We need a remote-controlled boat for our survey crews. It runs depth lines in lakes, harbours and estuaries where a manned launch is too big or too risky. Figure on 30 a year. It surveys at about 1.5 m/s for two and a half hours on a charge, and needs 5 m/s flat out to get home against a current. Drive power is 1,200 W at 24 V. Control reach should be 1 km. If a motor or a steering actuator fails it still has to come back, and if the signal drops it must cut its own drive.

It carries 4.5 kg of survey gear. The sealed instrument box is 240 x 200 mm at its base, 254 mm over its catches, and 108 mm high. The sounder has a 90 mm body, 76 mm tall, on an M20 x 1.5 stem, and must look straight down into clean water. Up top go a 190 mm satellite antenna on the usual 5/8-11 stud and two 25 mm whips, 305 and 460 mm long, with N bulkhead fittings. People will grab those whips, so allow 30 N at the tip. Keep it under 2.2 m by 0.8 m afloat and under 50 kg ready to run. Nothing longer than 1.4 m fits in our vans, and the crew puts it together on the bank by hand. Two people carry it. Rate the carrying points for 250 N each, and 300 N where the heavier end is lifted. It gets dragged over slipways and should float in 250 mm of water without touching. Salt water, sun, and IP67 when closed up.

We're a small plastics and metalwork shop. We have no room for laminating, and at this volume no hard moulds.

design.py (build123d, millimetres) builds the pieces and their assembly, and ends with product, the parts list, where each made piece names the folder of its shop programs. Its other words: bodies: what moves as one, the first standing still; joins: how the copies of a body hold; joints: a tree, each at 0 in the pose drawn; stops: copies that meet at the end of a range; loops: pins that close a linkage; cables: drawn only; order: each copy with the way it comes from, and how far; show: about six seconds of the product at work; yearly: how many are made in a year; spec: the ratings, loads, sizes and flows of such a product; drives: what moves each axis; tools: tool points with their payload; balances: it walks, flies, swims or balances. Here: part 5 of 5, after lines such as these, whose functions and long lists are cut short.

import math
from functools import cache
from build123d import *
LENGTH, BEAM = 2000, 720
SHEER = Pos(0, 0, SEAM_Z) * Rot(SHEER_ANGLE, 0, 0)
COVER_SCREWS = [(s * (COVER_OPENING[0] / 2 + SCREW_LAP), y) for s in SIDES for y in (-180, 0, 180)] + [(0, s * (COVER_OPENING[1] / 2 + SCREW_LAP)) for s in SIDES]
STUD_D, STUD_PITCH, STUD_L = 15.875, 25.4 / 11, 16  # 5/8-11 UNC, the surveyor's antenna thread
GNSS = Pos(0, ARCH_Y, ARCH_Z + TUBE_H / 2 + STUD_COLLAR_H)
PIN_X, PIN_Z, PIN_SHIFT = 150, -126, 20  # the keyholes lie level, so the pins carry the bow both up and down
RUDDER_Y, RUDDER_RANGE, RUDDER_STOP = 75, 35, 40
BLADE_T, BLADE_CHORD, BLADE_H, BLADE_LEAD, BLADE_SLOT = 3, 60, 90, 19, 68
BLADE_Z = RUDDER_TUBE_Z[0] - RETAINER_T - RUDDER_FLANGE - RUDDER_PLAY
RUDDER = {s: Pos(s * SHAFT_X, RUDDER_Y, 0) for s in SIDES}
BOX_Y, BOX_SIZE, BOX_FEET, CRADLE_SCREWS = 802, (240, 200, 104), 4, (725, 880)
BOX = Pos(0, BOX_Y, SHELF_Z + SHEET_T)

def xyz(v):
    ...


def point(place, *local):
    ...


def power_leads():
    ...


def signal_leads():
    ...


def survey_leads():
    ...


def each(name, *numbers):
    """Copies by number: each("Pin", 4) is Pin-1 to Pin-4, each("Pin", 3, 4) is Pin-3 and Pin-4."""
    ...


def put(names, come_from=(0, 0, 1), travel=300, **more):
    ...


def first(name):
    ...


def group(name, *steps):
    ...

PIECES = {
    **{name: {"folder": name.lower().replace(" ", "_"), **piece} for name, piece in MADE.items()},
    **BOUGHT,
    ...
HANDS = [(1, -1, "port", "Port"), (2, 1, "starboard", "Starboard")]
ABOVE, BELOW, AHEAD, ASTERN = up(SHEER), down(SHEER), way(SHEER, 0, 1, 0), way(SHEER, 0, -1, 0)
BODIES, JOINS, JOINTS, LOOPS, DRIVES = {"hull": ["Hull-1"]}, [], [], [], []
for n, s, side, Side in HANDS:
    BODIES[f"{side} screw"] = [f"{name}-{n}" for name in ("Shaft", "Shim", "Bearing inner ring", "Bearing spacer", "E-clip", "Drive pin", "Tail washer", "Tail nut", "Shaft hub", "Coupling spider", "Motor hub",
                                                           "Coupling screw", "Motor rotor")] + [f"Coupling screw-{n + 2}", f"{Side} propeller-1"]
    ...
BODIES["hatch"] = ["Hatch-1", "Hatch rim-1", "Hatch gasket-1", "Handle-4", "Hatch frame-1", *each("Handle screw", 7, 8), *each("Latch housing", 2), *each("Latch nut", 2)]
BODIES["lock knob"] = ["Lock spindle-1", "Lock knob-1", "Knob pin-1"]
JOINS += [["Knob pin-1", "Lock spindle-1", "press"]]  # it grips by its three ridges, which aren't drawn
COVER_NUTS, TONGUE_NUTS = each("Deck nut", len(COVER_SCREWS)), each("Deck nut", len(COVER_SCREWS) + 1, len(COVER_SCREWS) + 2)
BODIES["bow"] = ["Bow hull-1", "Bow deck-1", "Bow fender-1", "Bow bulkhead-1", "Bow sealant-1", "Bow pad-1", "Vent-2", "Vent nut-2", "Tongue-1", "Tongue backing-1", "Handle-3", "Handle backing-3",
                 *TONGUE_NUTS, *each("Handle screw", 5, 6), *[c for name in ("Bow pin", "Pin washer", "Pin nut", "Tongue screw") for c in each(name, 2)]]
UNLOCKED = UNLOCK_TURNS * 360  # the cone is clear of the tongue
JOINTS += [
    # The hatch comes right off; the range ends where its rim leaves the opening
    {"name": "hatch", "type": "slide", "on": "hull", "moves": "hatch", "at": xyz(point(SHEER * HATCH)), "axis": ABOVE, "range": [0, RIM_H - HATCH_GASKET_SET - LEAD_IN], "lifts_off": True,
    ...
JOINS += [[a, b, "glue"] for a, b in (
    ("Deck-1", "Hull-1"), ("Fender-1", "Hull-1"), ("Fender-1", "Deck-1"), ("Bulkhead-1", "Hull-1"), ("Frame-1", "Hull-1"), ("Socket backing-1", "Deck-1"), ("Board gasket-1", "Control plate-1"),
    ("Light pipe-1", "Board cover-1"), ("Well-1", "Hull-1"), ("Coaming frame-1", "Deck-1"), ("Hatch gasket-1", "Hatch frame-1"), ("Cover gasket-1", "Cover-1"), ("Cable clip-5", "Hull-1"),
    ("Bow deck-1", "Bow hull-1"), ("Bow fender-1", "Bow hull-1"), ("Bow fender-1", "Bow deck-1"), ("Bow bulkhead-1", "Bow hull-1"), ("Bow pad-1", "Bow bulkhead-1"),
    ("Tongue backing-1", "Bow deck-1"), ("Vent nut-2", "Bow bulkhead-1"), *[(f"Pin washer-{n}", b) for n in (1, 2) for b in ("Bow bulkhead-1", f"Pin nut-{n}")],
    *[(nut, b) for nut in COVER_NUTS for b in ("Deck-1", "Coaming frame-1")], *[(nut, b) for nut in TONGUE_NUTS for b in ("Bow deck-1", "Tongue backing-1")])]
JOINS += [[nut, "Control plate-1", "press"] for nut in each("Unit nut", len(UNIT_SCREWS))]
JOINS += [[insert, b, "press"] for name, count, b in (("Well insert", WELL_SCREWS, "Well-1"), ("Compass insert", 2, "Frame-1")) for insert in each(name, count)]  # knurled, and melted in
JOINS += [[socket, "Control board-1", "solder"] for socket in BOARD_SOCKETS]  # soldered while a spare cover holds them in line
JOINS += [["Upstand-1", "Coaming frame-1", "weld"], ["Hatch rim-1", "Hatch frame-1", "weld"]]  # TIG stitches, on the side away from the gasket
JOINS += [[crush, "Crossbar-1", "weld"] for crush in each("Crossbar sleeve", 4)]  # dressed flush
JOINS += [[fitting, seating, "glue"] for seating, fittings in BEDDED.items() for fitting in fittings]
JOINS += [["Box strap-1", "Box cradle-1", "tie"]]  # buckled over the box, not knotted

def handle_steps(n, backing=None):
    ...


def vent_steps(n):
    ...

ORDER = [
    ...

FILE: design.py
    put(each("Battery pack", 2)), put("Battery plug-1", (1, 0, 0), 12), put("Battery plug-2", (-1, 0, 0), 12), put("Instrument box-1", travel=200),
    {"put": [*each("Battery strap", 2), "Box strap-1"], "in_place": "threaded"},
    group("cover", first("Cover-1"), put("Cover gasket-1", BELOW, 20)),
    put("@cover", ABOVE, 30), put(each("Cover washer", len(COVER_SCREWS)), ABOVE, 30), put(each("Thumb screw", len(COVER_SCREWS)), ABOVE, 30),
    *[step for n, s, side, Side in HANDS for step in (put([f"{Side} antenna-1", f"{Side} antenna cap-1", f"{Side} antenna base-1"], ABOVE, 60), put(f"Antenna nut-{n}", BELOW, 50))],
    put(["Positioning antenna base-1", "Positioning antenna dome-1"], ABOVE, 30, lead=STUD_PITCH, at=xyz(point(SHEER * GNSS))),
    group("bow bulkhead", first("Bow bulkhead-1"), put([*each("Bow pin", 2), "Bow pad-1"], ASTERN, 30), put(each("Pin washer", 2), AHEAD, 30), put(each("Pin nut", 2), AHEAD, 30), *vent_steps(2)),
    group("bow deck", first("Bow deck-1"), *handle_steps(3), put("Tongue backing-1", BELOW, 60), put(TONGUE_NUTS, BELOW, 60), put("Tongue-1", ABOVE, 20), put(each("Tongue screw", 2), ABOVE, 30)),
    group("bow", first("Bow hull-1"), put("@bow bulkhead", ABOVE, 220), put("@bow deck", ABOVE, 80),
          {"put": ["Bow sealant-1"], "in_place": "poured"}, {"put": ["Bow fender-1"], "in_place": "wound"}),  # as on the hull
    {"put": ["@bow"], "path": [[PIN_SHIFT, 0, 0], xyz(Vector(AHEAD) * 120)]},
    group("lock knob", first("Lock spindle-1"), put("Lock knob-1", ABOVE, 20), put("Knob pin-1", ASTERN, 30)),
    put("@lock knob", ABOVE, 40), put("Keeper screw-1", ASTERN, 20),
]

product = {
    "name": "Remotely driven hydrographic survey boat",
    "yearly": 30,
    "pieces": PIECES,
    "bodies": BODIES,
    "joins": JOINS,
    "joints": JOINTS,
    "stops": [{"joint": "bow", "at": at, "between": ["Bow pin-1", stop]} for at, stop in ((0, "Keyhole plate-1"), (PIN_SHIFT, "Bulkhead-1"))]
    + [{"joint": "lock knob", "at": at, "between": ["Lock spindle-1", stop]} for at, stop in ((0, "Tongue-1"), (UNLOCKED, "Keeper screw-1"))],
    "loops": LOOPS,
    "drives": DRIVES,
    "tools": [{"on": "Box cradle-1", "at": xyz(point(BOX, 0, 0, BOX_SIZE[2] / 2)), "payload_kg": 4.5}],
    "balances": True,  # it swims; ashore it stands on its skids
    # 24 V, two separate rails of 25 A at top speed and 50 A peak: each pack feeds its own drive, by its XT90 plug, a 50 A fuse, one pole of the main switch and one
    #   of the contactor, all in 6 mm2; the packs share only the minus bar in the fuse block. Three 4 mm2 phase leads run to each motor (50 A peak).
    # 24 V, 2 A: from behind each pole of the main switch by a 5 A fuse, and from the minus bar, to the control board, where two diodes take the fuller pack. Ahead
    #   of them each pack has a divider of its own: telemetry gives both voltages, warns when either is under 22 V, and that pack's drive is throttled to hold 20 V.
    #   The contactor's coil (0.2 A) hangs on the board's transistor in series with the stop switch on deck, so that either cuts both screws.
    # 6 V, 5 A: the board's step-down converter, by three-core leads (supply, return, pulse) to the two servos (2 A each, stalled).
    # 5 V, 0.5 A: the board's regulator, for its controller, the receiver (coaxial lead to the control aerial) and the autopilot, each by a four-core lead.
    #   The autopilot feeds and reads the remote compass, its only heading sensor, by a four-core CAN lead along the port side.
    #   The speed controllers take pulse and return from the board; they are sensorless and have no brakes. Every lead plugs into the board from outside its cover.
    # Survey system, on the instrument box's own battery: three coaxial leads by the deck connectors to the antennas, one lead to the transducer, and a four-core
    #   NMEA lead that gives the autopilot the position and the logger the heading.
    "cables": power_leads() + signal_leads() + survey_leads(),
    "order": ORDER,
    "show": [
        {"move": {"port screw": -720, "starboard screw": 720}, "seconds": 1.2, "steady": True},
        {"move": {"port screw": -1440, "starboard screw": 1800, "port rudder": -RUDDER_RANGE, "starboard rudder": -RUDDER_RANGE}, "seconds": 1.5, "steady": True},
        {"move": {"port screw": -2880, "starboard screw": 2880, "port rudder": RUDDER_RANGE, "starboard rudder": RUDDER_RANGE}, "seconds": 2, "steady": True},
        {"move": {"port screw": -3600, "starboard screw": 3600, "port rudder": 0, "starboard rudder": 0}, "seconds": 1.3, "steady": True},
    ],
    "spec": {"grams": 37500, "size": [LENGTH, BEAM, None], "volts": 24, "watts": 1200, "ip": 67,
             "loads": [*[{"on": f"Handle-{n}", "newtons": 250, "way": [0, 0, 1]} for n in (1, 2, 3)], {"on": "Handle-4", "newtons": 300, "way": [0, 0, 1]},
                       {"on": "Rudder blade-2", "newtons": 120, "way": [1, 0, 0], "at": xyz(point(RUDDER[1], 0, 0, BLADE_Z - BLADE_H / 2))},
                       {"joint": "starboard rudder", "newton_metres": 2.5}, {"joint": "starboard screw", "newton_metres": 1.2}]},
}
